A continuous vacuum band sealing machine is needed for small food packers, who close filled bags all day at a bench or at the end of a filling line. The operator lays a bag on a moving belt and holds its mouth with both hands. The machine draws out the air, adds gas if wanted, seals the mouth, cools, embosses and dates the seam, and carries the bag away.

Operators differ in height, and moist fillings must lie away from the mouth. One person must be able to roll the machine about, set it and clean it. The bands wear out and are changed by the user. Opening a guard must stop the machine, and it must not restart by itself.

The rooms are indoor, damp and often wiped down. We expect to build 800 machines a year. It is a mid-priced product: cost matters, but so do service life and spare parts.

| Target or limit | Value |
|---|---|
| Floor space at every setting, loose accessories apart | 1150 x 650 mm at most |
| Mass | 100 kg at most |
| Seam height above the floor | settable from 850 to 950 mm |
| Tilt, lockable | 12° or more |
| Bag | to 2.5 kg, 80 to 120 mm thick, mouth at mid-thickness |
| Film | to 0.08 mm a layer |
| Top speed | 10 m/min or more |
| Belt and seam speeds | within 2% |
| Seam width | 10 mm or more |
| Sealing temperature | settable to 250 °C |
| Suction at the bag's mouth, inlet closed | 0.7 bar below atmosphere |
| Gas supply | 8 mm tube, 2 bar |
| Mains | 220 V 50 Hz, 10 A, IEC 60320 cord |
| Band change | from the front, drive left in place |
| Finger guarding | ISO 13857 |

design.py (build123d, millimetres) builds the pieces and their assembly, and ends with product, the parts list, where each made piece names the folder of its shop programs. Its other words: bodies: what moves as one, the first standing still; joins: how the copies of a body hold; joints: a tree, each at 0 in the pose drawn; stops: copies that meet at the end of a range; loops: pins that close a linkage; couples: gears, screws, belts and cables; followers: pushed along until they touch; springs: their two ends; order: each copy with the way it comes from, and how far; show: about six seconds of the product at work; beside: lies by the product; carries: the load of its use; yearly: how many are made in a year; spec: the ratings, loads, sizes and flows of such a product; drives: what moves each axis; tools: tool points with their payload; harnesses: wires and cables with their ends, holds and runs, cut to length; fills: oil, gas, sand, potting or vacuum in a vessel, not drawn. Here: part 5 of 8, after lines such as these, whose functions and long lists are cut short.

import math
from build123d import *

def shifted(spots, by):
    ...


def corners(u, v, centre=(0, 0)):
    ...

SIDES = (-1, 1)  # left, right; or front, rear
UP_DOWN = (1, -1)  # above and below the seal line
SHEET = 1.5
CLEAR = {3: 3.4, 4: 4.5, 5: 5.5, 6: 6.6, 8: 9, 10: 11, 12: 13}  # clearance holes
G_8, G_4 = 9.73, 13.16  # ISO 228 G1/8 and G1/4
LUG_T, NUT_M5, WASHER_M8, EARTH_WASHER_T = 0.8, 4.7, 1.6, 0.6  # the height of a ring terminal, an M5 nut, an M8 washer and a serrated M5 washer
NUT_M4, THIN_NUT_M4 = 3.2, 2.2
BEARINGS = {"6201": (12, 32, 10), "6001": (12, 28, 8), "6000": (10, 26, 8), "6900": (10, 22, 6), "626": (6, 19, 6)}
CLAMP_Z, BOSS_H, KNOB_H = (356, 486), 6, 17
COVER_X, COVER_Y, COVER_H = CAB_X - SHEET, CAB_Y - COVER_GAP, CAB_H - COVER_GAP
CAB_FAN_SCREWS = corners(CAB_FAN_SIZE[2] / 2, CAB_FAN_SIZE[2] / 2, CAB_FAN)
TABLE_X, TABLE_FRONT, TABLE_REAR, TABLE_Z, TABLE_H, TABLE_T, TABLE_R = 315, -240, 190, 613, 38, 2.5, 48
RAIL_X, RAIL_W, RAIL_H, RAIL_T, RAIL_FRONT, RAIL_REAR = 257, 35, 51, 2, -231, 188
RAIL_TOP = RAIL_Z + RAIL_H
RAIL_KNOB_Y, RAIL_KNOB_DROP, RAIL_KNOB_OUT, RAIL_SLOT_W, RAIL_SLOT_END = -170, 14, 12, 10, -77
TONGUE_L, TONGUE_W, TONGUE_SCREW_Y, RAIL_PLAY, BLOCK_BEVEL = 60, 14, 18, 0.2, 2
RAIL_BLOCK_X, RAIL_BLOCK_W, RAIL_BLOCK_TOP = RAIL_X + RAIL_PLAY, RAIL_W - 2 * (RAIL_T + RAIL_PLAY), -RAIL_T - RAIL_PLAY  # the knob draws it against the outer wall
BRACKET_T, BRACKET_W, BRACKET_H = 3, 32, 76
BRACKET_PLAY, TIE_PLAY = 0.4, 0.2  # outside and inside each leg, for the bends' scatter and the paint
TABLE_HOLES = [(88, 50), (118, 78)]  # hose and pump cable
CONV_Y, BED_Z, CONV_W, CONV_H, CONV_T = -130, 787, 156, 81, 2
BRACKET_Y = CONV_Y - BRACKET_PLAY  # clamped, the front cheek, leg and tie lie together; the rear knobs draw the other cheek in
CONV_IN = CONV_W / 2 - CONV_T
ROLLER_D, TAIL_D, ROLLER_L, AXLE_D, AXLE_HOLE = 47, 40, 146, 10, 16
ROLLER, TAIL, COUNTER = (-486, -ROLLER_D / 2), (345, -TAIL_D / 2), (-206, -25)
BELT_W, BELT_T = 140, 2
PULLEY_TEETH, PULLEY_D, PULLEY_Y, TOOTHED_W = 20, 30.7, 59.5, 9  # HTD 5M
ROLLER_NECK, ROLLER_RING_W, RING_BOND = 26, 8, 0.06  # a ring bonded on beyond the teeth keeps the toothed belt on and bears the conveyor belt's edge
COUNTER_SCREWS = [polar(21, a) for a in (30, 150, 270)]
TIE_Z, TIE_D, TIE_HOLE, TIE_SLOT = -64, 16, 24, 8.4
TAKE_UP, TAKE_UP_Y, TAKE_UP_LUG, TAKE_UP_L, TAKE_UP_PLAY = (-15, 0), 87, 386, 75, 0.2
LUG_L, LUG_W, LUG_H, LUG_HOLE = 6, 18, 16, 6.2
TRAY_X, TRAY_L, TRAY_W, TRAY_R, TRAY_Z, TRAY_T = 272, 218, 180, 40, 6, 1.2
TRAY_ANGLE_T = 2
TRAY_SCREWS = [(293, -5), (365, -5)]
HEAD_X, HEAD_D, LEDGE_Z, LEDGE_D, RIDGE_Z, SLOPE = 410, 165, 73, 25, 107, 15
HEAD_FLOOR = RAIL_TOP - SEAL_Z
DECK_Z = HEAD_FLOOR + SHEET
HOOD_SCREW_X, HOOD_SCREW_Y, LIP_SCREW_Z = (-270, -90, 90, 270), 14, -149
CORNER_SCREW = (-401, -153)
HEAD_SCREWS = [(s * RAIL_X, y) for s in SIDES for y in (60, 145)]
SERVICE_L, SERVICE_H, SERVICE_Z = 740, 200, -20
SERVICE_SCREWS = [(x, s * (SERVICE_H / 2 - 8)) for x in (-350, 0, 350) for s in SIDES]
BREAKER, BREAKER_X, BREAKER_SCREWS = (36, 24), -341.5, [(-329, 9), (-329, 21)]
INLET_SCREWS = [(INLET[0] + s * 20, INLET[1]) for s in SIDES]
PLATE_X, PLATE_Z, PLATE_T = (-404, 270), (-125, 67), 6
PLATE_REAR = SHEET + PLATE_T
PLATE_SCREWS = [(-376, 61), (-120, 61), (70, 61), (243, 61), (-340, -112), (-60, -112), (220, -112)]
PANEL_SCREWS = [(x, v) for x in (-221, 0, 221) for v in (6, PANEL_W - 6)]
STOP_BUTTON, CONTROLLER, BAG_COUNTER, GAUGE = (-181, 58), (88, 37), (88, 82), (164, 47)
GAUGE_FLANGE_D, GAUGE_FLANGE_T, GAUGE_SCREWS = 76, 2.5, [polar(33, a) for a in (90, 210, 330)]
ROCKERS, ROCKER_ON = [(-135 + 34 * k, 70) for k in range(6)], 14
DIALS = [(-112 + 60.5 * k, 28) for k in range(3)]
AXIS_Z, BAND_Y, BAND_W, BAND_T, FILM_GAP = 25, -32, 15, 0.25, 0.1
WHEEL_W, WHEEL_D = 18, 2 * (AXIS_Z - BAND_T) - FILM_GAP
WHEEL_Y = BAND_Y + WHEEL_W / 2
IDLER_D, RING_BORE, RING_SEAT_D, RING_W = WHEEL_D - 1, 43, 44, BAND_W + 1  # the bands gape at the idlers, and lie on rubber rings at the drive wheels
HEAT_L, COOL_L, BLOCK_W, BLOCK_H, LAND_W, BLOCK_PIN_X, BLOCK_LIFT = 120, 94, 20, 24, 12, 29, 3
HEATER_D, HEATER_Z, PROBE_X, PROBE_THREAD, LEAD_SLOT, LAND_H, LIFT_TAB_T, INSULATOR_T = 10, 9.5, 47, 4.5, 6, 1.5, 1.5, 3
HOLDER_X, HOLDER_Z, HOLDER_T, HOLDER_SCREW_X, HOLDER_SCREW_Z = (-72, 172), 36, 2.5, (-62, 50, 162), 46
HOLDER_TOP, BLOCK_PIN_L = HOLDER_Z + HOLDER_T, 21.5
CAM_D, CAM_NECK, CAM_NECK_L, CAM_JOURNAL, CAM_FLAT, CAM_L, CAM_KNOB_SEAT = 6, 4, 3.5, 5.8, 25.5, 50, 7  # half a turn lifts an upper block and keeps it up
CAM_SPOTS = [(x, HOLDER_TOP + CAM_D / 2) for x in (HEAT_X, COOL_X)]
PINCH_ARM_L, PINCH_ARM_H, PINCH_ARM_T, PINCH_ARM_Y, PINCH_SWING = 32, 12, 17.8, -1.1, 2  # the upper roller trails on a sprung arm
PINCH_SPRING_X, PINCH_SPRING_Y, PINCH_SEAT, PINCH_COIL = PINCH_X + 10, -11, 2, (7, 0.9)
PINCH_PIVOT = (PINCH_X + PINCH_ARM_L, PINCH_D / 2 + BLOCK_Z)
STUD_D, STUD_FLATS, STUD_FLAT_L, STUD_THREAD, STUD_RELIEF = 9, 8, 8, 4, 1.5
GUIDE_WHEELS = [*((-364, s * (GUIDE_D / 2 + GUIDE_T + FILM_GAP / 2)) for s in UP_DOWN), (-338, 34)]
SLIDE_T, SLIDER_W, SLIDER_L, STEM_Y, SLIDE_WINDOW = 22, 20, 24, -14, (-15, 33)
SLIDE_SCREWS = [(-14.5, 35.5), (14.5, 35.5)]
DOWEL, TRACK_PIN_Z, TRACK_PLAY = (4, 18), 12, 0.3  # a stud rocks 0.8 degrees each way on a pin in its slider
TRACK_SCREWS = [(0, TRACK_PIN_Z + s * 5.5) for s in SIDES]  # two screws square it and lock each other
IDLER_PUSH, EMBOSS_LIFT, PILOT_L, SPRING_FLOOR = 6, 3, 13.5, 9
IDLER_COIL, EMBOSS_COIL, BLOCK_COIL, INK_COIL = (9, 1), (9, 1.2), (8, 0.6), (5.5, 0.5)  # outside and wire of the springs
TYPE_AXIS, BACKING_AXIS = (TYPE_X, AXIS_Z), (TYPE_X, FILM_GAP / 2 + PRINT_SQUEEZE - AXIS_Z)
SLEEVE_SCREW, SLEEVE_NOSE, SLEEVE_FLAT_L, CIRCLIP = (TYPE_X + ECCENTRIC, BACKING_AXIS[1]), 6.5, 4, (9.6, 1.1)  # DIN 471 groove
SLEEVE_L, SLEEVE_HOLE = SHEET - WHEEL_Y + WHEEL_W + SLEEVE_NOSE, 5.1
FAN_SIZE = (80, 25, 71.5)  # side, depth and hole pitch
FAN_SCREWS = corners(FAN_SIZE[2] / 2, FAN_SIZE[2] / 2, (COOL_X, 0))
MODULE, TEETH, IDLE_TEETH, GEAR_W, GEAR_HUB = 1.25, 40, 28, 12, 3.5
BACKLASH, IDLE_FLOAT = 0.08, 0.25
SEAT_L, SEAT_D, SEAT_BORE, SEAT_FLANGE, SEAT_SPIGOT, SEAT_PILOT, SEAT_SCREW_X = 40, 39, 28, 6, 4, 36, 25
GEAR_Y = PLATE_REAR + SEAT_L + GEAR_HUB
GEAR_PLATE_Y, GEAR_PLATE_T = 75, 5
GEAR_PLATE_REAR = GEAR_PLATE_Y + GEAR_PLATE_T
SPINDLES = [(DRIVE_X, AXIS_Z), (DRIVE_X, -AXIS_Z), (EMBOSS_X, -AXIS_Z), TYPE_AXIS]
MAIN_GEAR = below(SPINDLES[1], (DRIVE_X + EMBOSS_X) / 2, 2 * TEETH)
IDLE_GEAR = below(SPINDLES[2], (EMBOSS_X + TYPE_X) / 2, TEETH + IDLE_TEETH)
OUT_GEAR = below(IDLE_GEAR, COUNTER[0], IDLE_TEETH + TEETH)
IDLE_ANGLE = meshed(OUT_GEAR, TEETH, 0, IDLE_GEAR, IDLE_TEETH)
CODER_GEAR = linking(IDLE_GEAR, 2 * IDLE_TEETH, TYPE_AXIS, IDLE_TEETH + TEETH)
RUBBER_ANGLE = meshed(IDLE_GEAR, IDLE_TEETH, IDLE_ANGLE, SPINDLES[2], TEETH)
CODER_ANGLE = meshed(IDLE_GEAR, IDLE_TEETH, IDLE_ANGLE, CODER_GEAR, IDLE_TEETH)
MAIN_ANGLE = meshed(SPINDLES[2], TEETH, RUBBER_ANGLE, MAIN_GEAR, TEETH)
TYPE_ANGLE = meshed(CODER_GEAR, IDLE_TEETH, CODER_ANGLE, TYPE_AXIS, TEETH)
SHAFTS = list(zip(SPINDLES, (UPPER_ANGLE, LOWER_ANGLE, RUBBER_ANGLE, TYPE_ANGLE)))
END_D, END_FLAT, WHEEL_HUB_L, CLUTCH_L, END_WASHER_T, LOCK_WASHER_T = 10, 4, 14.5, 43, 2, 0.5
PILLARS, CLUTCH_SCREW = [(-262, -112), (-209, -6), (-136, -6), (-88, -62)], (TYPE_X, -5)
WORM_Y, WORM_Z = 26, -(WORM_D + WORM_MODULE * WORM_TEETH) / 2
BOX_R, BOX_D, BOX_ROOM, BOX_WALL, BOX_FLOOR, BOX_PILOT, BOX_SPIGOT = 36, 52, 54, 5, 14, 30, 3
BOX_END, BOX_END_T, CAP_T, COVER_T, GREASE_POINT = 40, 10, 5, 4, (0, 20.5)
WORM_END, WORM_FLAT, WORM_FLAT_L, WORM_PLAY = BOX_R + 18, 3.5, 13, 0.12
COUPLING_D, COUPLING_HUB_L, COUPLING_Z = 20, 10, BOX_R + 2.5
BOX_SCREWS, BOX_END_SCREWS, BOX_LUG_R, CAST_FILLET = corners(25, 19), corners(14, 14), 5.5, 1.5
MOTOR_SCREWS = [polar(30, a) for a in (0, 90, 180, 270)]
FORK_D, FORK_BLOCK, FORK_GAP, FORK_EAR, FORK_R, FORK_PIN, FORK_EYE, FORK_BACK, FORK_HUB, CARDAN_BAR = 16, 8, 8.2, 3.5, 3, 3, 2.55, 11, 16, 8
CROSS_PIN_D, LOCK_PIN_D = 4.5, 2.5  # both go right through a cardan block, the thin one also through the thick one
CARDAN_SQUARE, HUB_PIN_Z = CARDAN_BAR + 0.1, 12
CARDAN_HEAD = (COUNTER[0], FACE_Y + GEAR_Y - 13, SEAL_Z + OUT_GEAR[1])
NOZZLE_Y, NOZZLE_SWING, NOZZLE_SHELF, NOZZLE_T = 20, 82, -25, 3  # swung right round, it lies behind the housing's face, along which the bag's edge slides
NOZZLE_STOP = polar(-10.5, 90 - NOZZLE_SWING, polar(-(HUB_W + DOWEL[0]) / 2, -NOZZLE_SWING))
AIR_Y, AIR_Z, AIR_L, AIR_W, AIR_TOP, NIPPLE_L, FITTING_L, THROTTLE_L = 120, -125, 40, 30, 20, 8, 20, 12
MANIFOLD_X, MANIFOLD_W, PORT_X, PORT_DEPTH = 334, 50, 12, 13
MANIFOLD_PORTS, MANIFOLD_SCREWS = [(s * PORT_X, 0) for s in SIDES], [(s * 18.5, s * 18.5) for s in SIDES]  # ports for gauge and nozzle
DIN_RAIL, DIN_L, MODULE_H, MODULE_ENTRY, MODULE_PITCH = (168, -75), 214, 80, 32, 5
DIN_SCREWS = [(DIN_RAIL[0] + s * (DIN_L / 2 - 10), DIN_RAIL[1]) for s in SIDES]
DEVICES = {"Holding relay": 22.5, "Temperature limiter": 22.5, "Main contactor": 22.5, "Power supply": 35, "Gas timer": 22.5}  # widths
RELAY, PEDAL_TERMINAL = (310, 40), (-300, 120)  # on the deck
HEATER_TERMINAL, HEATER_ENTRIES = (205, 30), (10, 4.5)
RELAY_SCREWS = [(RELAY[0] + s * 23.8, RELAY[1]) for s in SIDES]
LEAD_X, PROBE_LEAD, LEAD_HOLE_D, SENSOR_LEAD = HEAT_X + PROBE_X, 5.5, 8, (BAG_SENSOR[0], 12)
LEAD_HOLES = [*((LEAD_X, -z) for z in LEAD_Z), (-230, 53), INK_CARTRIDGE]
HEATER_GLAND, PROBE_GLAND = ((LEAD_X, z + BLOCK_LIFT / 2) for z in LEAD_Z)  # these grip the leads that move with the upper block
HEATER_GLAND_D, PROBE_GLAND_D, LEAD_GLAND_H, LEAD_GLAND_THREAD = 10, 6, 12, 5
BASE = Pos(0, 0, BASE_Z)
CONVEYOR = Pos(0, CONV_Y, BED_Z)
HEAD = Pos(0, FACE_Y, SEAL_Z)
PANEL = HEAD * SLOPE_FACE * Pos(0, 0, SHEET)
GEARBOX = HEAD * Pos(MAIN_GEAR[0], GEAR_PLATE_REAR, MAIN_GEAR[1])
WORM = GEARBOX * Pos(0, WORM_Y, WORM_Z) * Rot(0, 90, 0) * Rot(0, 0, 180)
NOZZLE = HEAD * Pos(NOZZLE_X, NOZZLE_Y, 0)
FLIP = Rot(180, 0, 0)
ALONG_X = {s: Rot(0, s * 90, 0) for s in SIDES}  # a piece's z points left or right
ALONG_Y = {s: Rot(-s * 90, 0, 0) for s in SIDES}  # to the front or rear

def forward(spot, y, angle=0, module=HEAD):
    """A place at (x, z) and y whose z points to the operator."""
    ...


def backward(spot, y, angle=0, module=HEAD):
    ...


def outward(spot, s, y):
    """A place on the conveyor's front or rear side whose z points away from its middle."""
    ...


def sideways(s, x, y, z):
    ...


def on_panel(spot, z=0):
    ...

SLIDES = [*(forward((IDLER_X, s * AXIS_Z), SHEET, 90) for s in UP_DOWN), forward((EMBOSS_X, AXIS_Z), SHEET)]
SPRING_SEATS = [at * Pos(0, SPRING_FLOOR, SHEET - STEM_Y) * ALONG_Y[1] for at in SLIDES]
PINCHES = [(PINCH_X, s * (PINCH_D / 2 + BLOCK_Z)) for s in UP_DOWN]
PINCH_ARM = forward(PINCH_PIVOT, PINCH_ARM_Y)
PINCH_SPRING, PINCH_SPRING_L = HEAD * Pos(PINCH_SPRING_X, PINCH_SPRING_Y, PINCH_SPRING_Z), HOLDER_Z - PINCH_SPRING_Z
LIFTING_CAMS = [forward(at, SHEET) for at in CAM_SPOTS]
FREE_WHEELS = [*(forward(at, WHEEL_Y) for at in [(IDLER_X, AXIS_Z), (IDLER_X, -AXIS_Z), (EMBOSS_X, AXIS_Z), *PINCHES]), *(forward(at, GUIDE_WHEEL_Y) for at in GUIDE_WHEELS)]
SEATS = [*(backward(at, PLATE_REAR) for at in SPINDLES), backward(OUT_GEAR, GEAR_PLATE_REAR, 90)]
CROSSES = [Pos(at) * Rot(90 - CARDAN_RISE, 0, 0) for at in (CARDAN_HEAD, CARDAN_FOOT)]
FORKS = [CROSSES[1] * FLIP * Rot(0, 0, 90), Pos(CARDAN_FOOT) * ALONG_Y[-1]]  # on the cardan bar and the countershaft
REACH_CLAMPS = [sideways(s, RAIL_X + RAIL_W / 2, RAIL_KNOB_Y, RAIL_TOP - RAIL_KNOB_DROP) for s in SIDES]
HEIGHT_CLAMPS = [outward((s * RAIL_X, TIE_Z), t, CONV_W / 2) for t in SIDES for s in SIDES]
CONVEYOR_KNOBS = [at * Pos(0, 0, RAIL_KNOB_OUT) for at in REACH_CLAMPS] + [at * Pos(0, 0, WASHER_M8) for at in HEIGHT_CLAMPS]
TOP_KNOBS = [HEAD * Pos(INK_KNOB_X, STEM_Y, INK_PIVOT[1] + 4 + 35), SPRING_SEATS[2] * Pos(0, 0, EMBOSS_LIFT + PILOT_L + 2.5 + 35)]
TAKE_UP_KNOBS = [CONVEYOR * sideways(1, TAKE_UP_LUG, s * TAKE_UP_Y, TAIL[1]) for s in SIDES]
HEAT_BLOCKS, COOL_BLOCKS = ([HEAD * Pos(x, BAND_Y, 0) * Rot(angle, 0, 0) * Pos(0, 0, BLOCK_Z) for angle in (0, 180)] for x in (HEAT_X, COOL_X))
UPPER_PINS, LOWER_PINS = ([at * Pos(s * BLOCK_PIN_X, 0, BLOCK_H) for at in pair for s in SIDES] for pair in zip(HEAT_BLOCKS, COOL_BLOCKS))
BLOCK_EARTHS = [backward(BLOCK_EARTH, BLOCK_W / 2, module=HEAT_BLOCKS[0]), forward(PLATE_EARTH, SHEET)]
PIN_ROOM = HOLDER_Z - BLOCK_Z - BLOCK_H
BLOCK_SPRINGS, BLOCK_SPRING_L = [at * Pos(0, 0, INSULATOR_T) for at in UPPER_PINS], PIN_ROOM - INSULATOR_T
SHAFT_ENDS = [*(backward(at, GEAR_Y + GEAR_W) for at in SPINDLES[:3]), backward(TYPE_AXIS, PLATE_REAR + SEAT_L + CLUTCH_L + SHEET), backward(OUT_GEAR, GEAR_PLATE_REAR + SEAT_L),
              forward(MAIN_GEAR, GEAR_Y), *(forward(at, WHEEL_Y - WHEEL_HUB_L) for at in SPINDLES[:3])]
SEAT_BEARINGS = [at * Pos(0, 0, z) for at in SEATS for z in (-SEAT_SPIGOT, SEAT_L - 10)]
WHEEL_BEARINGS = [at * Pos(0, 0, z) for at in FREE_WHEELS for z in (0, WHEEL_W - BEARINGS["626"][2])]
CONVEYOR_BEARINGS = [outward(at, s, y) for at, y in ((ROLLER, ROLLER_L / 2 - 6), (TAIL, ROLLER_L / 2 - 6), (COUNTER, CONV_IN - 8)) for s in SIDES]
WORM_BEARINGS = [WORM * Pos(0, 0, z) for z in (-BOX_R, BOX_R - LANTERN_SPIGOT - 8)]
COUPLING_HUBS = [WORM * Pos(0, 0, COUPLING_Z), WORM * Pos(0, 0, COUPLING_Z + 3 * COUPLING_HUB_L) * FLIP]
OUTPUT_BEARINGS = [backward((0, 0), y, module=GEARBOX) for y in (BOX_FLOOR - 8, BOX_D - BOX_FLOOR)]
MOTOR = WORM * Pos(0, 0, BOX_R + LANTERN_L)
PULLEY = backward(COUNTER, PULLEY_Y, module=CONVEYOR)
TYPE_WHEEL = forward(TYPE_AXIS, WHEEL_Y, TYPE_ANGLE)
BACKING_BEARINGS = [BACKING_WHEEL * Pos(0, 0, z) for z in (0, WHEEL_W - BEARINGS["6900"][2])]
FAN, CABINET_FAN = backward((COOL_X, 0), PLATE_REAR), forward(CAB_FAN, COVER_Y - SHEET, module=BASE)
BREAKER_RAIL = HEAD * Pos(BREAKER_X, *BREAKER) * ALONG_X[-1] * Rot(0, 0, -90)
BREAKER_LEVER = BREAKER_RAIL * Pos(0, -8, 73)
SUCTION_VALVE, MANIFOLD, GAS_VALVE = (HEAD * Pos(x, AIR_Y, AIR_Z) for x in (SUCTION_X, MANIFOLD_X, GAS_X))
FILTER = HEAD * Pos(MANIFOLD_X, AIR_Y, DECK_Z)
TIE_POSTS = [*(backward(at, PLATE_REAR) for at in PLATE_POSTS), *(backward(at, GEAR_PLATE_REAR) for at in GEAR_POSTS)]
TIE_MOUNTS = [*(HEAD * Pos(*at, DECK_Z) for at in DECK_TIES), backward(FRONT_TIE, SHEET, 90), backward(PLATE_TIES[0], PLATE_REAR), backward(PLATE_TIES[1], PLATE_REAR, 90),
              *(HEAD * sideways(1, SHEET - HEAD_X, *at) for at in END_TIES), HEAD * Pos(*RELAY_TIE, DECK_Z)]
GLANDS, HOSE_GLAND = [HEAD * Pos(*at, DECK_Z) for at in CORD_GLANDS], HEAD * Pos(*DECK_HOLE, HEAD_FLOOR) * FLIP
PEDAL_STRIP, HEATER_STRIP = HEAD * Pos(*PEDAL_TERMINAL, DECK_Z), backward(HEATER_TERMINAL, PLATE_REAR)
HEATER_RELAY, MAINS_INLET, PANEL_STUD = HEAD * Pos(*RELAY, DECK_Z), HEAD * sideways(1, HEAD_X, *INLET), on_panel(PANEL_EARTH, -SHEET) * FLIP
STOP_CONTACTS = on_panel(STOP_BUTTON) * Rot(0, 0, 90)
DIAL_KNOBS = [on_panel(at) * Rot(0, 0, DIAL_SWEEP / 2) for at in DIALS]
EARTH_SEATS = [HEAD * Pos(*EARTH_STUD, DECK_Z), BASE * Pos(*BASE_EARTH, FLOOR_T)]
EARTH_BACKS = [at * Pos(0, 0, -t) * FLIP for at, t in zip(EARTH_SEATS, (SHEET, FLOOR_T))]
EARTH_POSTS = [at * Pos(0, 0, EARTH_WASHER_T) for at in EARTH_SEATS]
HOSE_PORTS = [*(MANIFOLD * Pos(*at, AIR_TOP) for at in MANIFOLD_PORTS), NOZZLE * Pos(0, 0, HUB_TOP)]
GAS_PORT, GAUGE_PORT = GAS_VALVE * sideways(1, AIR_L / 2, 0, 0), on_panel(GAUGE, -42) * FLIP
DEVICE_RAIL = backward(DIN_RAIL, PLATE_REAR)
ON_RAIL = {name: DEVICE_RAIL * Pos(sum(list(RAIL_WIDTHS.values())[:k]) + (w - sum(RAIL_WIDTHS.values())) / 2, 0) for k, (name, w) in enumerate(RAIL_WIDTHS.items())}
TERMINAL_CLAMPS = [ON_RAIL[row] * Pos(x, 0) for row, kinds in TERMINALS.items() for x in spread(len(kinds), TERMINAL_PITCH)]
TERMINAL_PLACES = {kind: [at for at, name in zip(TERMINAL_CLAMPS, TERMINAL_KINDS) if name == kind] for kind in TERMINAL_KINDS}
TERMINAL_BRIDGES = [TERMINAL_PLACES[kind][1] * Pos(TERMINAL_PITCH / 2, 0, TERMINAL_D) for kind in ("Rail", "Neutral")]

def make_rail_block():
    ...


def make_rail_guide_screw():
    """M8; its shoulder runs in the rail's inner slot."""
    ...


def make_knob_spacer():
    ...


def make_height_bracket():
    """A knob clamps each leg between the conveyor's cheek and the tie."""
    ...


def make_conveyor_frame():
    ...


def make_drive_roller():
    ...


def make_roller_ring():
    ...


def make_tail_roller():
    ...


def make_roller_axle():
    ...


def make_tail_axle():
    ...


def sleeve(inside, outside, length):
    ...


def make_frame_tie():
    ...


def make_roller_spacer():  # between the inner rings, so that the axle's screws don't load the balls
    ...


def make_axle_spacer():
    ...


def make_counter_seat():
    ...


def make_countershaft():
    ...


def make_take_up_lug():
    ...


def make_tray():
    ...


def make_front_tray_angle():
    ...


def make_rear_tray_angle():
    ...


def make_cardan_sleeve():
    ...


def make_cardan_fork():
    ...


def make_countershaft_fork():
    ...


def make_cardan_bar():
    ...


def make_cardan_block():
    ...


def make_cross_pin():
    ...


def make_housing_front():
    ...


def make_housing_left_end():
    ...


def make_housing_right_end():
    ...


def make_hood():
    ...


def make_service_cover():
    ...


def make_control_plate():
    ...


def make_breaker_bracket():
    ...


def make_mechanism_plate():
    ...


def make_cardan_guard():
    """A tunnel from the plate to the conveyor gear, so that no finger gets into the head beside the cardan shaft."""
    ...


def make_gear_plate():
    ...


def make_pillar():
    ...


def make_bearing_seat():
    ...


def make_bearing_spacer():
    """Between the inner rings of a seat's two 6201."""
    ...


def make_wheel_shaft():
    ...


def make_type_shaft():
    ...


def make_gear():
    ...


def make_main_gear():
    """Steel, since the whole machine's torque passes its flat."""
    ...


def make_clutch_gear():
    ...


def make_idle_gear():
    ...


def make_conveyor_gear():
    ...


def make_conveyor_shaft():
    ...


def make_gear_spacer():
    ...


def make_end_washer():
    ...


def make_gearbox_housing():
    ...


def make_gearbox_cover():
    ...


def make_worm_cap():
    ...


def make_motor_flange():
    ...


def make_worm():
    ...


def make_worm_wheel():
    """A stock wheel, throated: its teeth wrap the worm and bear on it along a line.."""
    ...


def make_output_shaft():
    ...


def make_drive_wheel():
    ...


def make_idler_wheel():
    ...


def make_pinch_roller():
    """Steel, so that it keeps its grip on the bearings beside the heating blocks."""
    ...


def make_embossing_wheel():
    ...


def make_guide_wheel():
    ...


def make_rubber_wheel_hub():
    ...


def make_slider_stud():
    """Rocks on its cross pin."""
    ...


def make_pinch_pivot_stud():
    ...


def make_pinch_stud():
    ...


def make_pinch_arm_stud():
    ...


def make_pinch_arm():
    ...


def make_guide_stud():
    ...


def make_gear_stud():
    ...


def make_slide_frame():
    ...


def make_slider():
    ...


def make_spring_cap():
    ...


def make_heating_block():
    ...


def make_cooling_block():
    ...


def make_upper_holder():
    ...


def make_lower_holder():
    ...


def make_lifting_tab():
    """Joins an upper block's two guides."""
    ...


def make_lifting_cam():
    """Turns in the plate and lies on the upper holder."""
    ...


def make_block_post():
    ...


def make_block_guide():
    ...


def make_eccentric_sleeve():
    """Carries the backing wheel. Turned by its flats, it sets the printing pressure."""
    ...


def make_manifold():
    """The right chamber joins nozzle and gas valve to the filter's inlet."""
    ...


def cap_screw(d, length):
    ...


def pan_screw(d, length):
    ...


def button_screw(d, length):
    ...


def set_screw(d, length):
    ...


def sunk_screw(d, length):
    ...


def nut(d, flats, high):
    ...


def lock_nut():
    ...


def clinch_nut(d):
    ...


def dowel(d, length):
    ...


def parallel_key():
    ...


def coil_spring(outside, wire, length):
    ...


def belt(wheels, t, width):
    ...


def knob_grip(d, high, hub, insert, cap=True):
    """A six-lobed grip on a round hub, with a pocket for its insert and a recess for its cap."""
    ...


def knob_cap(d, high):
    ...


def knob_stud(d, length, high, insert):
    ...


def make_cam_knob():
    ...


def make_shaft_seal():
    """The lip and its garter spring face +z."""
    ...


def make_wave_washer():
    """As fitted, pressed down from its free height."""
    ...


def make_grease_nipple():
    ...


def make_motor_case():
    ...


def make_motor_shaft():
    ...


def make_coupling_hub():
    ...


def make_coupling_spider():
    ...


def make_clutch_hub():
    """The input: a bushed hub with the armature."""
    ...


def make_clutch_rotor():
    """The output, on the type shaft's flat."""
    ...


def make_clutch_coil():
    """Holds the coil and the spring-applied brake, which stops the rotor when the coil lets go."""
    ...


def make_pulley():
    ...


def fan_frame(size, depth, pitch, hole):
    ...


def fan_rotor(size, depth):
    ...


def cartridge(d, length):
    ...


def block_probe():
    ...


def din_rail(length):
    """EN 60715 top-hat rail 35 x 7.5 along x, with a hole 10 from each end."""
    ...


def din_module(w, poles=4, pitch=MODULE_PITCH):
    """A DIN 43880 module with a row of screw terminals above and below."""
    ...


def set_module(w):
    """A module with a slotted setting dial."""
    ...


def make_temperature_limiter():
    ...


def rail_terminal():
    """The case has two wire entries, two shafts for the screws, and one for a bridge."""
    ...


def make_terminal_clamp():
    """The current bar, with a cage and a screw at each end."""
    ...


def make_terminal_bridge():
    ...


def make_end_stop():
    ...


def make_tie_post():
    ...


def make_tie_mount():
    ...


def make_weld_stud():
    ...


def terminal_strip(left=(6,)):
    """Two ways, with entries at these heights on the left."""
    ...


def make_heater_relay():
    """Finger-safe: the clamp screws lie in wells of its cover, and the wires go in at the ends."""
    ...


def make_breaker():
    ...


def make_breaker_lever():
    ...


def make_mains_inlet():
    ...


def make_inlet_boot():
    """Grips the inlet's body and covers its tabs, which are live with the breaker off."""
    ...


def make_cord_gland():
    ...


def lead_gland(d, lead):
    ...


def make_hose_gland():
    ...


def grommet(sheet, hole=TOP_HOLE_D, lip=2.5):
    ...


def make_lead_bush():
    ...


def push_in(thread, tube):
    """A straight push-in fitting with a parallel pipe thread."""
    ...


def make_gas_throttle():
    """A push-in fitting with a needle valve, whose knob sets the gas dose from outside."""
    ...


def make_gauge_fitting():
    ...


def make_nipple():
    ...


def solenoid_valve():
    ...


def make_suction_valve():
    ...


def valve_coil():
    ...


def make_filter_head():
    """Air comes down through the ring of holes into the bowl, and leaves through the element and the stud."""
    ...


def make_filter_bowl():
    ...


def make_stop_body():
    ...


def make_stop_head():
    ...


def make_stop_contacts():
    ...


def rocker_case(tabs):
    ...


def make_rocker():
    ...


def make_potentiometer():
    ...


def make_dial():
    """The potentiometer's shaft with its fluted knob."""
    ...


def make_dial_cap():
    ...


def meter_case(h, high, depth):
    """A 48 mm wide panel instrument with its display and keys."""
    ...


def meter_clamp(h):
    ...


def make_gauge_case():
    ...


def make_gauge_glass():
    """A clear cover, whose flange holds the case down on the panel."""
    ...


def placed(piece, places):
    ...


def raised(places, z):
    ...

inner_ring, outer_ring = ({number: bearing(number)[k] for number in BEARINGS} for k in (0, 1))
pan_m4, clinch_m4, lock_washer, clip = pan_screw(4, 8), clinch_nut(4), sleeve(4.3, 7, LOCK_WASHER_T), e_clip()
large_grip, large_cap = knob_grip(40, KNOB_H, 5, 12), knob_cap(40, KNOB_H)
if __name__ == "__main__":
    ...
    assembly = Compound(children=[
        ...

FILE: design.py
        *placed(make_rail_block(), [Pos(s * RAIL_BLOCK_X, BRACKET_Y, RAIL_TOP) for s in SIDES]),  # Rail block
        *placed(make_height_bracket(), [Pos(s * RAIL_X, BRACKET_Y, RAIL_TOP) * Rot(0, 0, 90 - 90 * s) for s in SIDES]),  # Height bracket
        *placed(sunk_screw(4, 12), [Pos(*at, RAIL_TOP + BRACKET_T) for at in corners(RAIL_BLOCK_X, TONGUE_SCREW_Y, (0, BRACKET_Y))]),  # Bracket screw
        *placed(make_rail_guide_screw(), [sideways(-s, RAIL_BLOCK_W / 2 - RAIL_BLOCK_X, RAIL_KNOB_Y, RAIL_TOP - RAIL_KNOB_DROP) for s in SIDES]),  # Rail guide screw
        *placed(make_knob_spacer(), REACH_CLAMPS),  # Knob spacer
        *placed(large_grip, CONVEYOR_KNOBS),  # Conveyor knob
        *placed(large_cap, CONVEYOR_KNOBS),  # Conveyor knob cap
        *placed(knob_stud(8, 25, KNOB_H, 12), CONVEYOR_KNOBS),  # Conveyor knob screw
        CONVEYOR * make_conveyor_frame(),  # Conveyor frame-1
        *placed(make_take_up_lug(), [CONVEYOR * Pos(TAKE_UP_LUG, s * TAKE_UP_Y, TAIL[1]) for s in SIDES]),  # Take-up lug
        *placed(make_frame_tie(), [outward((s * RAIL_X, TIE_Z), 1, -BRACKET_PLAY - TIE_PLAY) for s in SIDES]),  # Frame tie
        *placed(sleeve(8.4, 16, WASHER_M8), HEIGHT_CLAMPS),  # Knob washer
        outward(ROLLER, 1, 0) * make_drive_roller(),  # Drive roller-1
        outward(ROLLER, 1, ROLLER_L / 2 - ROLLER_RING_W) * make_roller_ring(),  # Roller ring-1
        outward(TAIL, 1, 0) * make_tail_roller(),  # Tail roller-1
        outward(ROLLER, 1, 0) * make_roller_axle(),  # Roller axle-1
        outward(TAIL, 1, 0) * make_tail_axle(),  # Tail axle-1
        *placed(make_axle_spacer(), [outward(at, s, ROLLER_L / 2) for at in (ROLLER, TAIL) for s in SIDES]),  # Axle spacer
        *placed(make_roller_spacer(), [outward(at, 1, BEARINGS["6900"][2] - ROLLER_L / 2) for at in (ROLLER, TAIL)]),  # Roller spacer
        *placed(sleeve(6.4, 18, 1.6), [outward(ROLLER, s, CONV_W / 2) for s in SIDES]),  # Axle washer
        *placed(button_screw(6, 16), [outward(ROLLER, s, CONV_W / 2 + 1.6) for s in SIDES]),  # Axle screw
        *placed(inner_ring["6900"], CONVEYOR_BEARINGS + BACKING_BEARINGS),  # Bearing 6900 inner
        *placed(outer_ring["6900"], CONVEYOR_BEARINGS + BACKING_BEARINGS),  # Bearing 6900 outer
        *placed(make_counter_seat(), [backward(COUNTER, -CONV_IN, 180, CONVEYOR), forward(COUNTER, CONV_IN, 0, CONVEYOR)]),  # Counter seat
        *placed(pan_screw(4, 6), [outward((COUNTER[0] + x, COUNTER[1] + z), s, CONV_W / 2) for s in SIDES for x, z in COUNTER_SCREWS]),  # Counter seat screw
        FORKS[1] * make_countershaft(),  # Countershaft-1
        PULLEY * make_pulley(),  # Toothed pulley-1
        PULLEY * sideways(1, 10.5, 0, -10.5) * set_screw(4, 6),  # Pulley screw-1
        CONVEYOR * Pos(0, PULLEY_Y, 0) * belt([(ROLLER, PULLEY_D / 2), (COUNTER, PULLEY_D / 2)], 1.7, TOOTHED_W),  # Toothed belt-1
        CONVEYOR * belt([(ROLLER, ROLLER_D / 2), (TAIL, TAIL_D / 2)], BELT_T, BELT_W),  # Conveyor belt-1
        *placed(knob_grip(28, 15, 5, 9, cap=False), TAKE_UP_KNOBS),  # Take-up knob
        *placed(knob_stud(6, TAKE_UP_L, 15, 9), TAKE_UP_KNOBS),  # Take-up knob screw
        *placed(lock_nut(), [at * Pos(0, 0, -LUG_L - TAKE_UP_PLAY) * FLIP for at in TAKE_UP_KNOBS]),  # Take-up nut
        *placed(lock_nut(), [CONVEYOR * Pos(TAIL[0] + TAKE_UP[0] - AXLE_D / 2, s * TAKE_UP_Y, TAIL[1]) * ALONG_X[-1] for s in SIDES]),  # Take-up stop nut
        CONVEYOR * Pos(TRAY_X, 0, TRAY_Z) * make_tray(),  # Tray-1
        CONVEYOR * Pos(TRAY_X, -CONV_W / 2, 0) * make_front_tray_angle(),  # Front tray angle-1
        CONVEYOR * Pos(TRAY_X, CONV_W / 2, 0) * make_rear_tray_angle(),  # Rear tray angle-1
        *placed(pan_screw(4, 6), [outward(at, s, CONV_W / 2 + TRAY_ANGLE_T) for s in SIDES for at in TRAY_SCREWS]),  # Tray screw
        *placed(nut(4, 7, 2.2), [outward(at, -s, -CONV_IN) for s in SIDES for at in TRAY_SCREWS]),  # Tray lock nut
        CROSSES[0] * Rot(0, 0, 90) * make_cardan_sleeve(),  # Cardan sleeve-1
        FORKS[0] * make_cardan_bar(),  # Cardan bar-1
        FORKS[0] * make_cardan_fork(),  # Cardan fork-1
        FORKS[1] * make_countershaft_fork(),  # Countershaft fork-1
        *placed(sleeve(1.8, FORK_PIN, 14), [at * sideways(1, -7, 0, HUB_PIN_Z) for at in FORKS]),  # Fork pin
        *placed(make_cardan_block(), CROSSES),  # Cardan block
        *placed(dowel(LOCK_PIN_D, FORK_D), [at * sideways(1, -FORK_D / 2, 0, 0) for at in CROSSES]),  # Long cardan pin
        *placed(make_cross_pin(), [at * ALONG_Y[1] for at in CROSSES]),  # Cross pin
        HEAD * make_housing_front(),  # Housing front-1
        HEAD * Pos(-HEAD_X, 0, 0) * make_housing_left_end(),  # Housing left end-1
        HEAD * Pos(HEAD_X - SHEET, 0, 0) * make_housing_right_end(),  # Housing right end-1
        *placed(clinch_m4, [HEAD * Pos(x, HOOD_SCREW_Y, LEDGE_Z - 2 * SHEET) * FLIP for x in HOOD_SCREW_X] + [forward((x, LIP_SCREW_Z), HEAD_D - 2 * SHEET) for x in HOOD_SCREW_X]),  # Housing nut
        backward(CORNER_SCREW, SHEET) * clinch_m4,  # Corner nut-1
        forward(CORNER_SCREW, 0) * pan_screw(4, 6),  # Corner screw-1
        *placed(button_screw(6, 10), [HEAD * Pos(*at, DECK_Z) for at in HEAD_SCREWS]),  # Head screw
        HEAD * make_hood(),  # Hood-1
        *placed(clinch_m4, [on_panel(at, -2 * SHEET) * FLIP for at in PANEL_SCREWS] + [forward((x, SERVICE_Z + z), HEAD_D - SHEET) for x, z in SERVICE_SCREWS]),  # Hood nut
        *placed(pan_m4, [HEAD * Pos(x, HOOD_SCREW_Y, LEDGE_Z) for x in HOOD_SCREW_X] + [backward((x, LIP_SCREW_Z), HEAD_D) for x in HOOD_SCREW_X]),  # Hood screw
        HEAD * Pos(0, HEAD_D, SERVICE_Z) * make_service_cover(),  # Service cover-1
        *placed(pan_m4, [backward((x, SERVICE_Z + z), HEAD_D + SHEET + LOCK_WASHER_T) for x, z in SERVICE_SCREWS]),  # Service cover screw
        *placed(lock_washer, [backward((x, SERVICE_Z + z), HEAD_D + SHEET) for x, z in SERVICE_SCREWS] + [backward(at, COVER_Y, module=BASE) for at in CAB_FAN_SCREWS]),  # Service cover washer
        PANEL * make_control_plate(),  # Control plate-1
        *placed(pan_m4, [on_panel(at) for at in PANEL_SCREWS]),  # Control plate screw
        on_panel(STOP_BUTTON) * make_stop_body(),  # Emergency stop body-1
        on_panel(STOP_BUTTON) * make_stop_head(),  # Emergency stop head-1
        on_panel(STOP_BUTTON, -SHEET - 6) * sleeve(22, 29, 6),  # Emergency stop nut-1
        STOP_CONTACTS * make_stop_contacts(),  # Emergency stop contacts-1
        PANEL_STUD * make_weld_stud(),  # Panel earth stud-1
        PANEL_STUD * Pos(0, 0, 0.8 + LUG_T) * nut(4, 7, 3.2),  # Panel earth nut-1
        on_panel(ROCKERS[0]) * rocker_case(3),  # Start switch case-1
        *placed(rocker_case(4), [on_panel(at) for at in ROCKERS[1:]]),  # Switch case
        on_panel(ROCKERS[0]) * make_rocker(),  # Red rocker-1
        *placed(make_rocker(), [on_panel(at) for at in ROCKERS[1::2]]),  # Amber rocker
        *placed(make_rocker(), [on_panel(at) for at in ROCKERS[2::2]]),  # Green rocker
        *placed(make_potentiometer(), [on_panel(at) for at in DIALS]),  # Potentiometer
        *placed(nut(7, 10, 2), [on_panel(at) for at in DIALS]),  # Potentiometer nut
        *placed(make_dial(), DIAL_KNOBS),  # Control knob
        *placed(make_dial_cap(), DIAL_KNOBS),  # Control knob cap
        on_panel(CONTROLLER) * meter_case(48, 5, 84),  # Temperature controller-1
        on_panel(CONTROLLER) * meter_clamp(48),  # Controller clamp-1
        on_panel(BAG_COUNTER) * meter_case(25.4, 11, 48),  # Bag counter-1
        on_panel(BAG_COUNTER) * meter_clamp(25.4),  # Bag counter clamp-1
        on_panel(GAUGE) * make_gauge_case(),  # Vacuum gauge-1
        on_panel(GAUGE) * make_gauge_glass(),  # Gauge window-1
        *placed(pan_screw(3, 8), [on_panel(at, GAUGE_FLANGE_T) for at in shifted(GAUGE_SCREWS, GAUGE)]),  # Gauge screw
        *placed(nut(3, 5.5, 2.4), [on_panel(at, -SHEET) * FLIP for at in shifted(GAUGE_SCREWS, GAUGE)]),  # Gauge nut
        HEAD * Pos(BREAKER_X, PLATE_REAR, BREAKER[1]) * make_breaker_bracket(),  # Breaker bracket-1
        *placed(pan_screw(4, 6), [backward(at, PLATE_REAR + SHEET) for at in BREAKER_SCREWS]),  # Breaker bracket screw
        BREAKER_RAIL * din_rail(44),  # Breaker rail-1
        *placed(button_screw(3, 5), [BREAKER_RAIL * Pos(s * 12, 0, 1) for s in SIDES]),  # Breaker rail screw
        BREAKER_RAIL * make_breaker(),  # Breaker-1
        BREAKER_LEVER * make_breaker_lever(),  # Breaker lever-1
        MAINS_INLET * make_mains_inlet(),  # Mains inlet-1
        MAINS_INLET * make_inlet_boot(),  # Inlet boot-1
        *placed(pan_screw(3, 6), [HEAD * sideways(1, HEAD_X + 3, *at) for at in INLET_SCREWS]),  # Inlet screw
        *placed(clinch_nut(3), [HEAD * sideways(-1, SHEET - HEAD_X, *at) for at in INLET_SCREWS]),  # Inlet nut
        *placed(clinch_nut(3), [BREAKER_RAIL * Pos(s * 12, 0, -SHEET) * FLIP for s in SIDES]),  # Breaker rail nut
        HEAD * Pos(*PEDAL_TERMINAL, HEAD_FLOOR) * FLIP * clinch_nut(3),  # Pedal terminal nut-1
        MANIFOLD * make_manifold(),  # Manifold-1
        *placed(cap_screw(5, 12), [MANIFOLD * Pos(*at, HEAD_FLOOR - AIR_Z) * FLIP for at in MANIFOLD_SCREWS]),  # Manifold screw
        *placed(make_nipple(), [MANIFOLD * sideways(s, MANIFOLD_W / 2, 0, 0) for s in SIDES]),  # Nipple
        SUCTION_VALVE * make_suction_valve(),  # Suction valve-1
        SUCTION_VALVE * valve_coil(),  # Suction valve coil-1
        GAS_VALVE * solenoid_valve(),  # Gas valve-1
        GAS_VALVE * valve_coil(),  # Gas valve coil-1
        FILTER * make_filter_head(),  # Filter head-1
        FILTER * make_filter_bowl(),  # Filter bowl-1
        GAS_PORT * make_gas_throttle(),  # Gas fitting-1
        GAUGE_PORT * make_gauge_fitting(),  # Gauge fitting-1
        *placed(push_in(G_8, 8), HOSE_PORTS[:2]),  # Manifold fitting
        DEVICE_RAIL * din_rail(DIN_L),  # Device rail-1
        *placed(button_screw(3, 6), [backward(at, PLATE_REAR + 1) for at in DIN_SCREWS]),  # Device rail screw
        *placed(rail_terminal(), TERMINAL_PLACES["Rail"]),  # Rail terminal
        *placed(rail_terminal(), TERMINAL_PLACES["Neutral"]),  # Neutral terminal
        *placed(rail_terminal(), TERMINAL_PLACES["Earth"]),  # Earth terminal
        *placed(make_terminal_clamp(), TERMINAL_CLAMPS),  # Terminal clamp
        *placed(make_terminal_bridge(), TERMINAL_BRIDGES),  # Terminal bridge
        *placed(make_end_stop(), [ON_RAIL["left stop"], ON_RAIL["right stop"]]),  # Rail end stop
        ON_RAIL["Holding relay"] * din_module(DEVICES["Holding relay"]),  # Holding relay-1
        ON_RAIL["Main contactor"] * din_module(DEVICES["Main contactor"]),  # Main contactor-1
        ON_RAIL["Temperature limiter"] * make_temperature_limiter(),  # Temperature limiter-1
        ON_RAIL["Gas timer"] * set_module(DEVICES["Gas timer"]),  # Gas timer-1
        ON_RAIL["Power supply"] * din_module(DEVICES["Power supply"]),  # Power supply-1
        HEATER_RELAY * make_heater_relay(),  # Heater relay-1
        *placed(clinch_m4, [HEAD * Pos(*at, HEAD_FLOOR) * FLIP for at in RELAY_SCREWS]),  # Deck nut
        *placed(pan_m4, [HEAD * Pos(*at, DECK_Z + 3) for at in RELAY_SCREWS]),  # Heater relay screw
        PEDAL_STRIP * terminal_strip(),  # Pedal terminal-1
        PEDAL_STRIP * Pos(0, 0, 14) * pan_screw(3, 18),  # Pedal terminal screw-1
        HEATER_STRIP * terminal_strip(HEATER_ENTRIES),  # Heater terminal-1
        HEATER_STRIP * Pos(0, 0, 14) * pan_screw(3, 18),  # Heater terminal screw-1
        *placed(make_tie_post(), TIE_POSTS),  # Tie post
        *placed(make_tie_mount(), TIE_MOUNTS),  # Tie mount
        *placed(grommet(PLATE_T, LEAD_HOLE_D, 1.25), [backward(at, PLATE_REAR) for at in LEAD_HOLES]),  # Lead grommet
        backward(HEATER_GLAND, PLATE_REAR) * lead_gland(HEATER_GLAND_D, 5),  # Heater gland-1
        backward(PROBE_GLAND, PLATE_REAR) * lead_gland(PROBE_GLAND_D, 2.2),  # Probe gland-1
        backward(SENSOR_LEAD, PLATE_REAR) * make_lead_bush(),  # Sensor lead grommet-1
        *placed(grommet(TABLE_T), [Pos(*at, TABLE_Z) for at in TABLE_HOLES]),  # Table grommet
        HOSE_GLAND * make_hose_gland(),  # Hose gland-1
        HOSE_GLAND * Pos(0, 0, -SHEET) * FLIP * nut(20, 26, 6),  # Hose gland nut-1
        *placed(make_cord_gland(), GLANDS),  # Cord gland
        *placed(nut(12, 17, 5), [at * Pos(0, 0, -SHEET) * FLIP for at in GLANDS]),  # Cord gland nut
        *placed(sleeve(5.3, 10, EARTH_WASHER_T), EARTH_BACKS + EARTH_SEATS),  # Earth washer
        *placed(cap_screw(5, 20), raised(EARTH_BACKS, EARTH_WASHER_T)),  # Earth stud
        *placed(nut(5, 8, NUT_M5), [at * Pos(0, 0, k * (NUT_M5 + LUG_T)) for at, count in zip(EARTH_POSTS, (3, 2)) for k in range(count)]),  # Earth nut
        HEAD * Pos(0, SHEET, 0) * make_mechanism_plate(),  # Mechanism plate-1
        *placed(button_screw(5, 8), [forward(at, 0) for at in PLATE_SCREWS]),  # Plate screw
        backward(OUT_GEAR, PLATE_REAR) * make_cardan_guard(),  # Cardan guard-1
        *placed(make_pillar(), [backward(at, PLATE_REAR) for at in PILLARS]),  # Pillar
        HEAD * Pos(0, GEAR_PLATE_Y, 0) * make_gear_plate(),  # Gear plate-1
        *placed(button_screw(6, 12), [backward(at, GEAR_PLATE_REAR) for at in PILLARS]),  # Pillar screw
        *placed(make_bearing_seat(), SEATS),  # Bearing seat
        *placed(cap_screw(5, 12), [at * Pos(s * SEAT_SCREW_X, 0, 6) for at in SEATS for s in SIDES]),  # Seat screw
        *placed(inner_ring["6201"], SEAT_BEARINGS),  # Bearing 6201 inner
        *placed(outer_ring["6201"], SEAT_BEARINGS),  # Bearing 6201 outer
        *placed(make_bearing_spacer(), raised(SEAT_BEARINGS[::2], BEARINGS["6201"][2])),  # Bearing spacer
        *placed(make_wheel_shaft(), [backward(at, WHEEL_Y, angle) for at, angle in SHAFTS[:3]]),  # Wheel shaft
        TYPE_WHEEL * FLIP * make_type_shaft(),  # Type shaft-1
        *placed(make_gear(), [forward(at, GEAR_Y + GEAR_W, angle) for at, angle in SHAFTS[:3]]),  # Gear
        backward(MAIN_GEAR, GEAR_Y, MAIN_ANGLE) * make_main_gear(),  # Main gear-1
        forward(TYPE_AXIS, GEAR_Y + GEAR_W, TYPE_ANGLE) * make_clutch_gear(),  # Clutch gear-1
        backward(TYPE_AXIS, PLATE_REAR + SEAT_L, TYPE_ANGLE) * make_clutch_hub(),  # Clutch hub-1
        backward(TYPE_AXIS, PLATE_REAR + SEAT_L, TYPE_ANGLE) * make_clutch_rotor(),  # Clutch rotor-1
        backward(TYPE_AXIS, GEAR_PLATE_REAR) * make_clutch_coil(),  # Clutch coil-1
        backward(CLUTCH_SCREW, GEAR_PLATE_REAR + 1.5) * pan_screw(4, 6),  # Clutch screw-1
        *placed(make_idle_gear(), [backward(IDLE_GEAR, GEAR_Y, IDLE_ANGLE), backward(CODER_GEAR, GEAR_Y, CODER_ANGLE)]),  # Idle gear
        *placed(make_gear_stud(), [forward(at, GEAR_PLATE_Y) for at in (IDLE_GEAR, CODER_GEAR)]),  # Gear stud
        *placed(clip, [forward(at, GEAR_Y - IDLE_FLOAT) for at in (IDLE_GEAR, CODER_GEAR)]),  # Gear clip
        Pos(CARDAN_HEAD) * ALONG_Y[1] * make_conveyor_shaft(),  # Conveyor shaft-1
        backward(OUT_GEAR, GEAR_Y) * make_conveyor_gear(),  # Conveyor gear-1
        backward(OUT_GEAR, GEAR_Y + GEAR_W + GEAR_HUB) * make_gear_spacer(),  # Gear spacer-1

        *placed(parallel_key(), [backward(OUT_GEAR, GEAR_Y + 8), backward((0, 0), WORM_Y + 2, MAIN_ANGLE, GEARBOX)]),  # Key
        *placed(make_end_washer(), SHAFT_ENDS + raised([TYPE_WHEEL], WHEEL_W)),  # End washer
        *placed(lock_washer, raised(SHAFT_ENDS, END_WASHER_T)),  # End lock washer
        *placed(button_screw(4, 10), raised(SHAFT_ENDS, END_WASHER_T + LOCK_WASHER_T)),  # End screw
        GEARBOX * make_gearbox_housing(),  # Gearbox housing-1
        *placed(cap_screw(5, 12), [forward(at, -GEAR_PLATE_T, module=GEARBOX) for at in BOX_SCREWS]),  # Gearbox screw
        forward((0, 0), BOX_D, module=GEARBOX) * make_gearbox_cover(),  # Gearbox cover-1
        *placed(cap_screw(4, 12), [backward(at, BOX_D + COVER_T, module=GEARBOX) for at in BOX_SCREWS]),  # Gearbox cover screw
        backward(GREASE_POINT, BOX_D + COVER_T, module=GEARBOX) * make_grease_nipple(),  # Grease nipple-1
        backward((0, 0), -BOX_SPIGOT, module=GEARBOX) * make_shaft_seal(),  # Shaft seal-1
        backward(MAIN_GEAR, GEAR_Y + GEAR_W + GEAR_HUB, MAIN_ANGLE) * make_output_shaft(),  # Output shaft-1
        backward((0, 0), WORM_Y, MAIN_ANGLE, GEARBOX) * make_worm_wheel(),  # Worm wheel-1
        *placed(inner_ring["6001"], OUTPUT_BEARINGS),  # Bearing 6001 inner
        *placed(outer_ring["6001"], OUTPUT_BEARINGS),  # Bearing 6001 outer
        OUTPUT_BEARINGS[1] * Pos(0, 0, BEARINGS["6001"][2]) * make_wave_washer(),  # Wave washer-1
        WORM * make_worm(),  # Worm-1
        *placed(inner_ring["6000"], WORM_BEARINGS),  # Bearing 6000 inner
        *placed(outer_ring["6000"], WORM_BEARINGS),  # Bearing 6000 outer
        WORM * FLIP * Pos(0, 0, BOX_R) * make_worm_cap(),  # Worm cap-1
        WORM * Pos(0, 0, BOX_R) * make_motor_flange(),  # Motor flange-1
        *placed(cap_screw(4, 12), [end * Pos(*at, BOX_R + CAP_T) for end in (WORM * FLIP, WORM) for at in BOX_END_SCREWS]),  # Worm end screw
        *placed(make_coupling_hub(), COUPLING_HUBS),  # Coupling hub
        COUPLING_HUBS[0] * Pos(0, 0, COUPLING_HUB_L) * make_coupling_spider(),  # Coupling spider-1
        *placed(set_screw(4, 5), [at * sideways(1, WORM_FLAT + 5, 0, COUPLING_HUB_L / 2) for at in COUPLING_HUBS]),  # Coupling screw
        MOTOR * make_motor_case(),  # Motor case-1
        MOTOR * make_motor_shaft(),  # Motor shaft-1
        *placed(cap_screw(5, 12), [MOTOR * Pos(*at, -CAP_T) * FLIP for at in MOTOR_SCREWS]),  # Motor screw
        FAN * fan_frame(*FAN_SIZE, CLEAR[4]),  # Fan frame-1
        FAN * fan_rotor(*FAN_SIZE[:2]),  # Fan rotor-1
        *placed(pan_screw(4, 30), [backward(at, PLATE_REAR + 25) for at in FAN_SCREWS]),  # Fan screw
        HEAD * Pos(sum(HOLDER_X) / 2, 0, 0) * make_upper_holder(),  # Upper holder-1
        HEAD * Pos(sum(HOLDER_X) / 2, 0, 0) * make_lower_holder(),  # Lower holder-1
        *placed(button_screw(4, 8), [forward((x, s * HOLDER_SCREW_Z), SHEET - HOLDER_T) for s in UP_DOWN for x in HOLDER_SCREW_X]),  # Holder screw
        *placed(pan_screw(4, 6), raised(BLOCK_EARTHS, LUG_T)),  # Block earth screw
        *placed(make_heating_block(), HEAT_BLOCKS),  # Heating block
        *placed(make_cooling_block(), COOL_BLOCKS),  # Cooling block
        *placed(cartridge(HEATER_D, 100), [at * sideways(1, -50, 0, HEATER_Z) for at in HEAT_BLOCKS]),  # Cartridge heater
        *placed(set_screw(4, 8), raised(HEAT_BLOCKS, HEATER_Z + 13)),  # Heater screw
        HEAT_BLOCKS[0] * Pos(PROBE_X, 0, BLOCK_H) * block_probe(),  # Limit thermocouple-1
        HEAT_BLOCKS[1] * Pos(PROBE_X, 0, BLOCK_H) * block_probe(),  # Thermocouple-1
        *placed(make_block_guide(), UPPER_PINS),  # Block guide
        *placed(make_block_post(), LOWER_PINS),  # Block post
        *placed(sleeve(6.2, 10, INSULATOR_T), UPPER_PINS),  # Block insulator
        *placed(coil_spring(*BLOCK_COIL, BLOCK_SPRING_L), BLOCK_SPRINGS),  # Block spring
        *placed(make_lifting_tab(), [HEAD * Pos(x, BAND_Y, HOLDER_TOP + NUT_M4) for x, z in CAM_SPOTS]),  # Lifting tab
        *placed(make_lifting_cam(), LIFTING_CAMS),  # Lifting cam
        *placed(make_cam_knob(), raised(LIFTING_CAMS, CAM_L - CAM_KNOB_SEAT)),  # Cam knob
        *placed(nut(4, 7, NUT_M4), raised(UPPER_PINS + LOWER_PINS, PIN_ROOM + HOLDER_T)),  # Block nut
        *placed(nut(4, 7, THIN_NUT_M4), raised(UPPER_PINS, PIN_ROOM + HOLDER_T + NUT_M4 + LIFT_TAB_T)),  # Block lock nut
        *placed(make_slide_frame(), SLIDES),  # Slide frame
        *placed(make_slider(), SLIDES),  # Slider
        *placed(cap_screw(4, 20), [at * Pos(*spot, SLIDE_T - 7) for at in SLIDES for spot in SLIDE_SCREWS]),  # Slide screw
        *placed(make_slider_stud(), SLIDES),  # Slider stud
        *placed(dowel(*DOWEL), [at * sideways(1, -DOWEL[1] / 2, 0, TRACK_PIN_Z) for at in SLIDES] + [NOZZLE * Pos(*NOZZLE_STOP, NOZZLE_SHELF - NOZZLE_T)]),  # Dowel pin
        *placed(set_screw(4, 6), [forward(spot, -STUD_D / 2 - 6, module=at) for at in SLIDES for spot in TRACK_SCREWS]),  # Tracking screw
        forward(PINCH_PIVOT, SHEET) * make_pinch_pivot_stud(),  # Pinch pivot stud-1
        *placed(coil_spring(*IDLER_COIL, PILOT_L + IDLER_PUSH), SPRING_SEATS[:2]),  # Idler spring
        SPRING_SEATS[2] * coil_spring(*EMBOSS_COIL, PILOT_L + EMBOSS_LIFT),  # Embossing spring-1
        *placed(make_spring_cap(), raised(SPRING_SEATS[:2], PILOT_L + IDLER_PUSH) + raised(SPRING_SEATS[2:], PILOT_L + EMBOSS_LIFT)),  # Spring cap
        *placed(set_screw(6, 12), raised(SPRING_SEATS[:2], PILOT_L + IDLER_PUSH + 14.5)),  # Tension screw
        *placed(knob_grip(40, 16, 3, 9), TOP_KNOBS),  # Pressure knob
        *placed(knob_cap(40, 16), TOP_KNOBS),  # Pressure knob cap
        *placed(knob_stud(6, 35, 16, 9), TOP_KNOBS),  # Pressure knob screw
        forward(PINCHES[1], SHEET) * make_pinch_stud(),  # Pinch stud-1
        PINCH_ARM * make_pinch_arm(),  # Pinch arm-1
        PINCH_ARM * Pos(0, 0, PINCH_ARM_T + 0.1) * clip,  # Pinch arm clip-1
        PINCH_ARM * Pos(-PINCH_ARM_L, 0, PINCH_ARM_T) * make_pinch_arm_stud(),  # Pinch arm stud-1
        PINCH_SPRING * coil_spring(*PINCH_COIL, PINCH_SPRING_L),  # Pinch spring-1
        PINCH_SPRING * Pos(0, 0, PINCH_SPRING_L + HOLDER_T) * cap_screw(4, 35),  # Pinch stop screw-1
        PINCH_SPRING * Pos(0, 0, PINCH_SEAT - PINCH_ARM_H) * FLIP * nut(4, 7, THIN_NUT_M4),  # Pinch lock nut-1
        *placed(make_guide_stud(), [forward(at, SHEET) for at in GUIDE_WHEELS]),  # Guide stud
        *placed(make_idler_wheel(), FREE_WHEELS[:2]),  # Idler wheel
        FREE_WHEELS[2] * make_embossing_wheel(),  # Embossing wheel-1
        *placed(make_pinch_roller(), FREE_WHEELS[3:5]),  # Pinch roller
        *placed(make_guide_wheel(), FREE_WHEELS[5:]),  # Guide wheel
        *placed(inner_ring["626"], WHEEL_BEARINGS[:6] + WHEEL_BEARINGS[10:]),  # Bearing 626 inner
        *placed(outer_ring["626"], WHEEL_BEARINGS[:6] + WHEEL_BEARINGS[10:]),  # Bearing 626 outer
        *placed(inner_ring["626"], WHEEL_BEARINGS[6:10]),  # Hot bearing 626 inner
        *placed(outer_ring["626"], WHEEL_BEARINGS[6:10]),  # Hot bearing 626 outer
        *placed(clip, raised(FREE_WHEELS, WHEEL_W)),  # Wheel clip
        *placed(make_drive_wheel(), [forward(at, WHEEL_Y, angle) for at, angle in SHAFTS[:2]]),  # Drive wheel
        *placed(sleeve(RING_BORE, WHEEL_D, RING_W), [forward(at, BAND_Y + RING_W / 2) for at in SPINDLES[:2]]),  # Drive ring
        forward(SPINDLES[2], WHEEL_Y, RUBBER_ANGLE) * make_rubber_wheel_hub(),  # Rubber wheel hub-1
        forward(BACKING_AXIS, SHEET) * make_eccentric_sleeve(),  # Eccentric sleeve-1
        forward(SLEEVE_SCREW, SHEET - SLEEVE_L) * cap_screw(5, 55),  # Eccentric screw-1
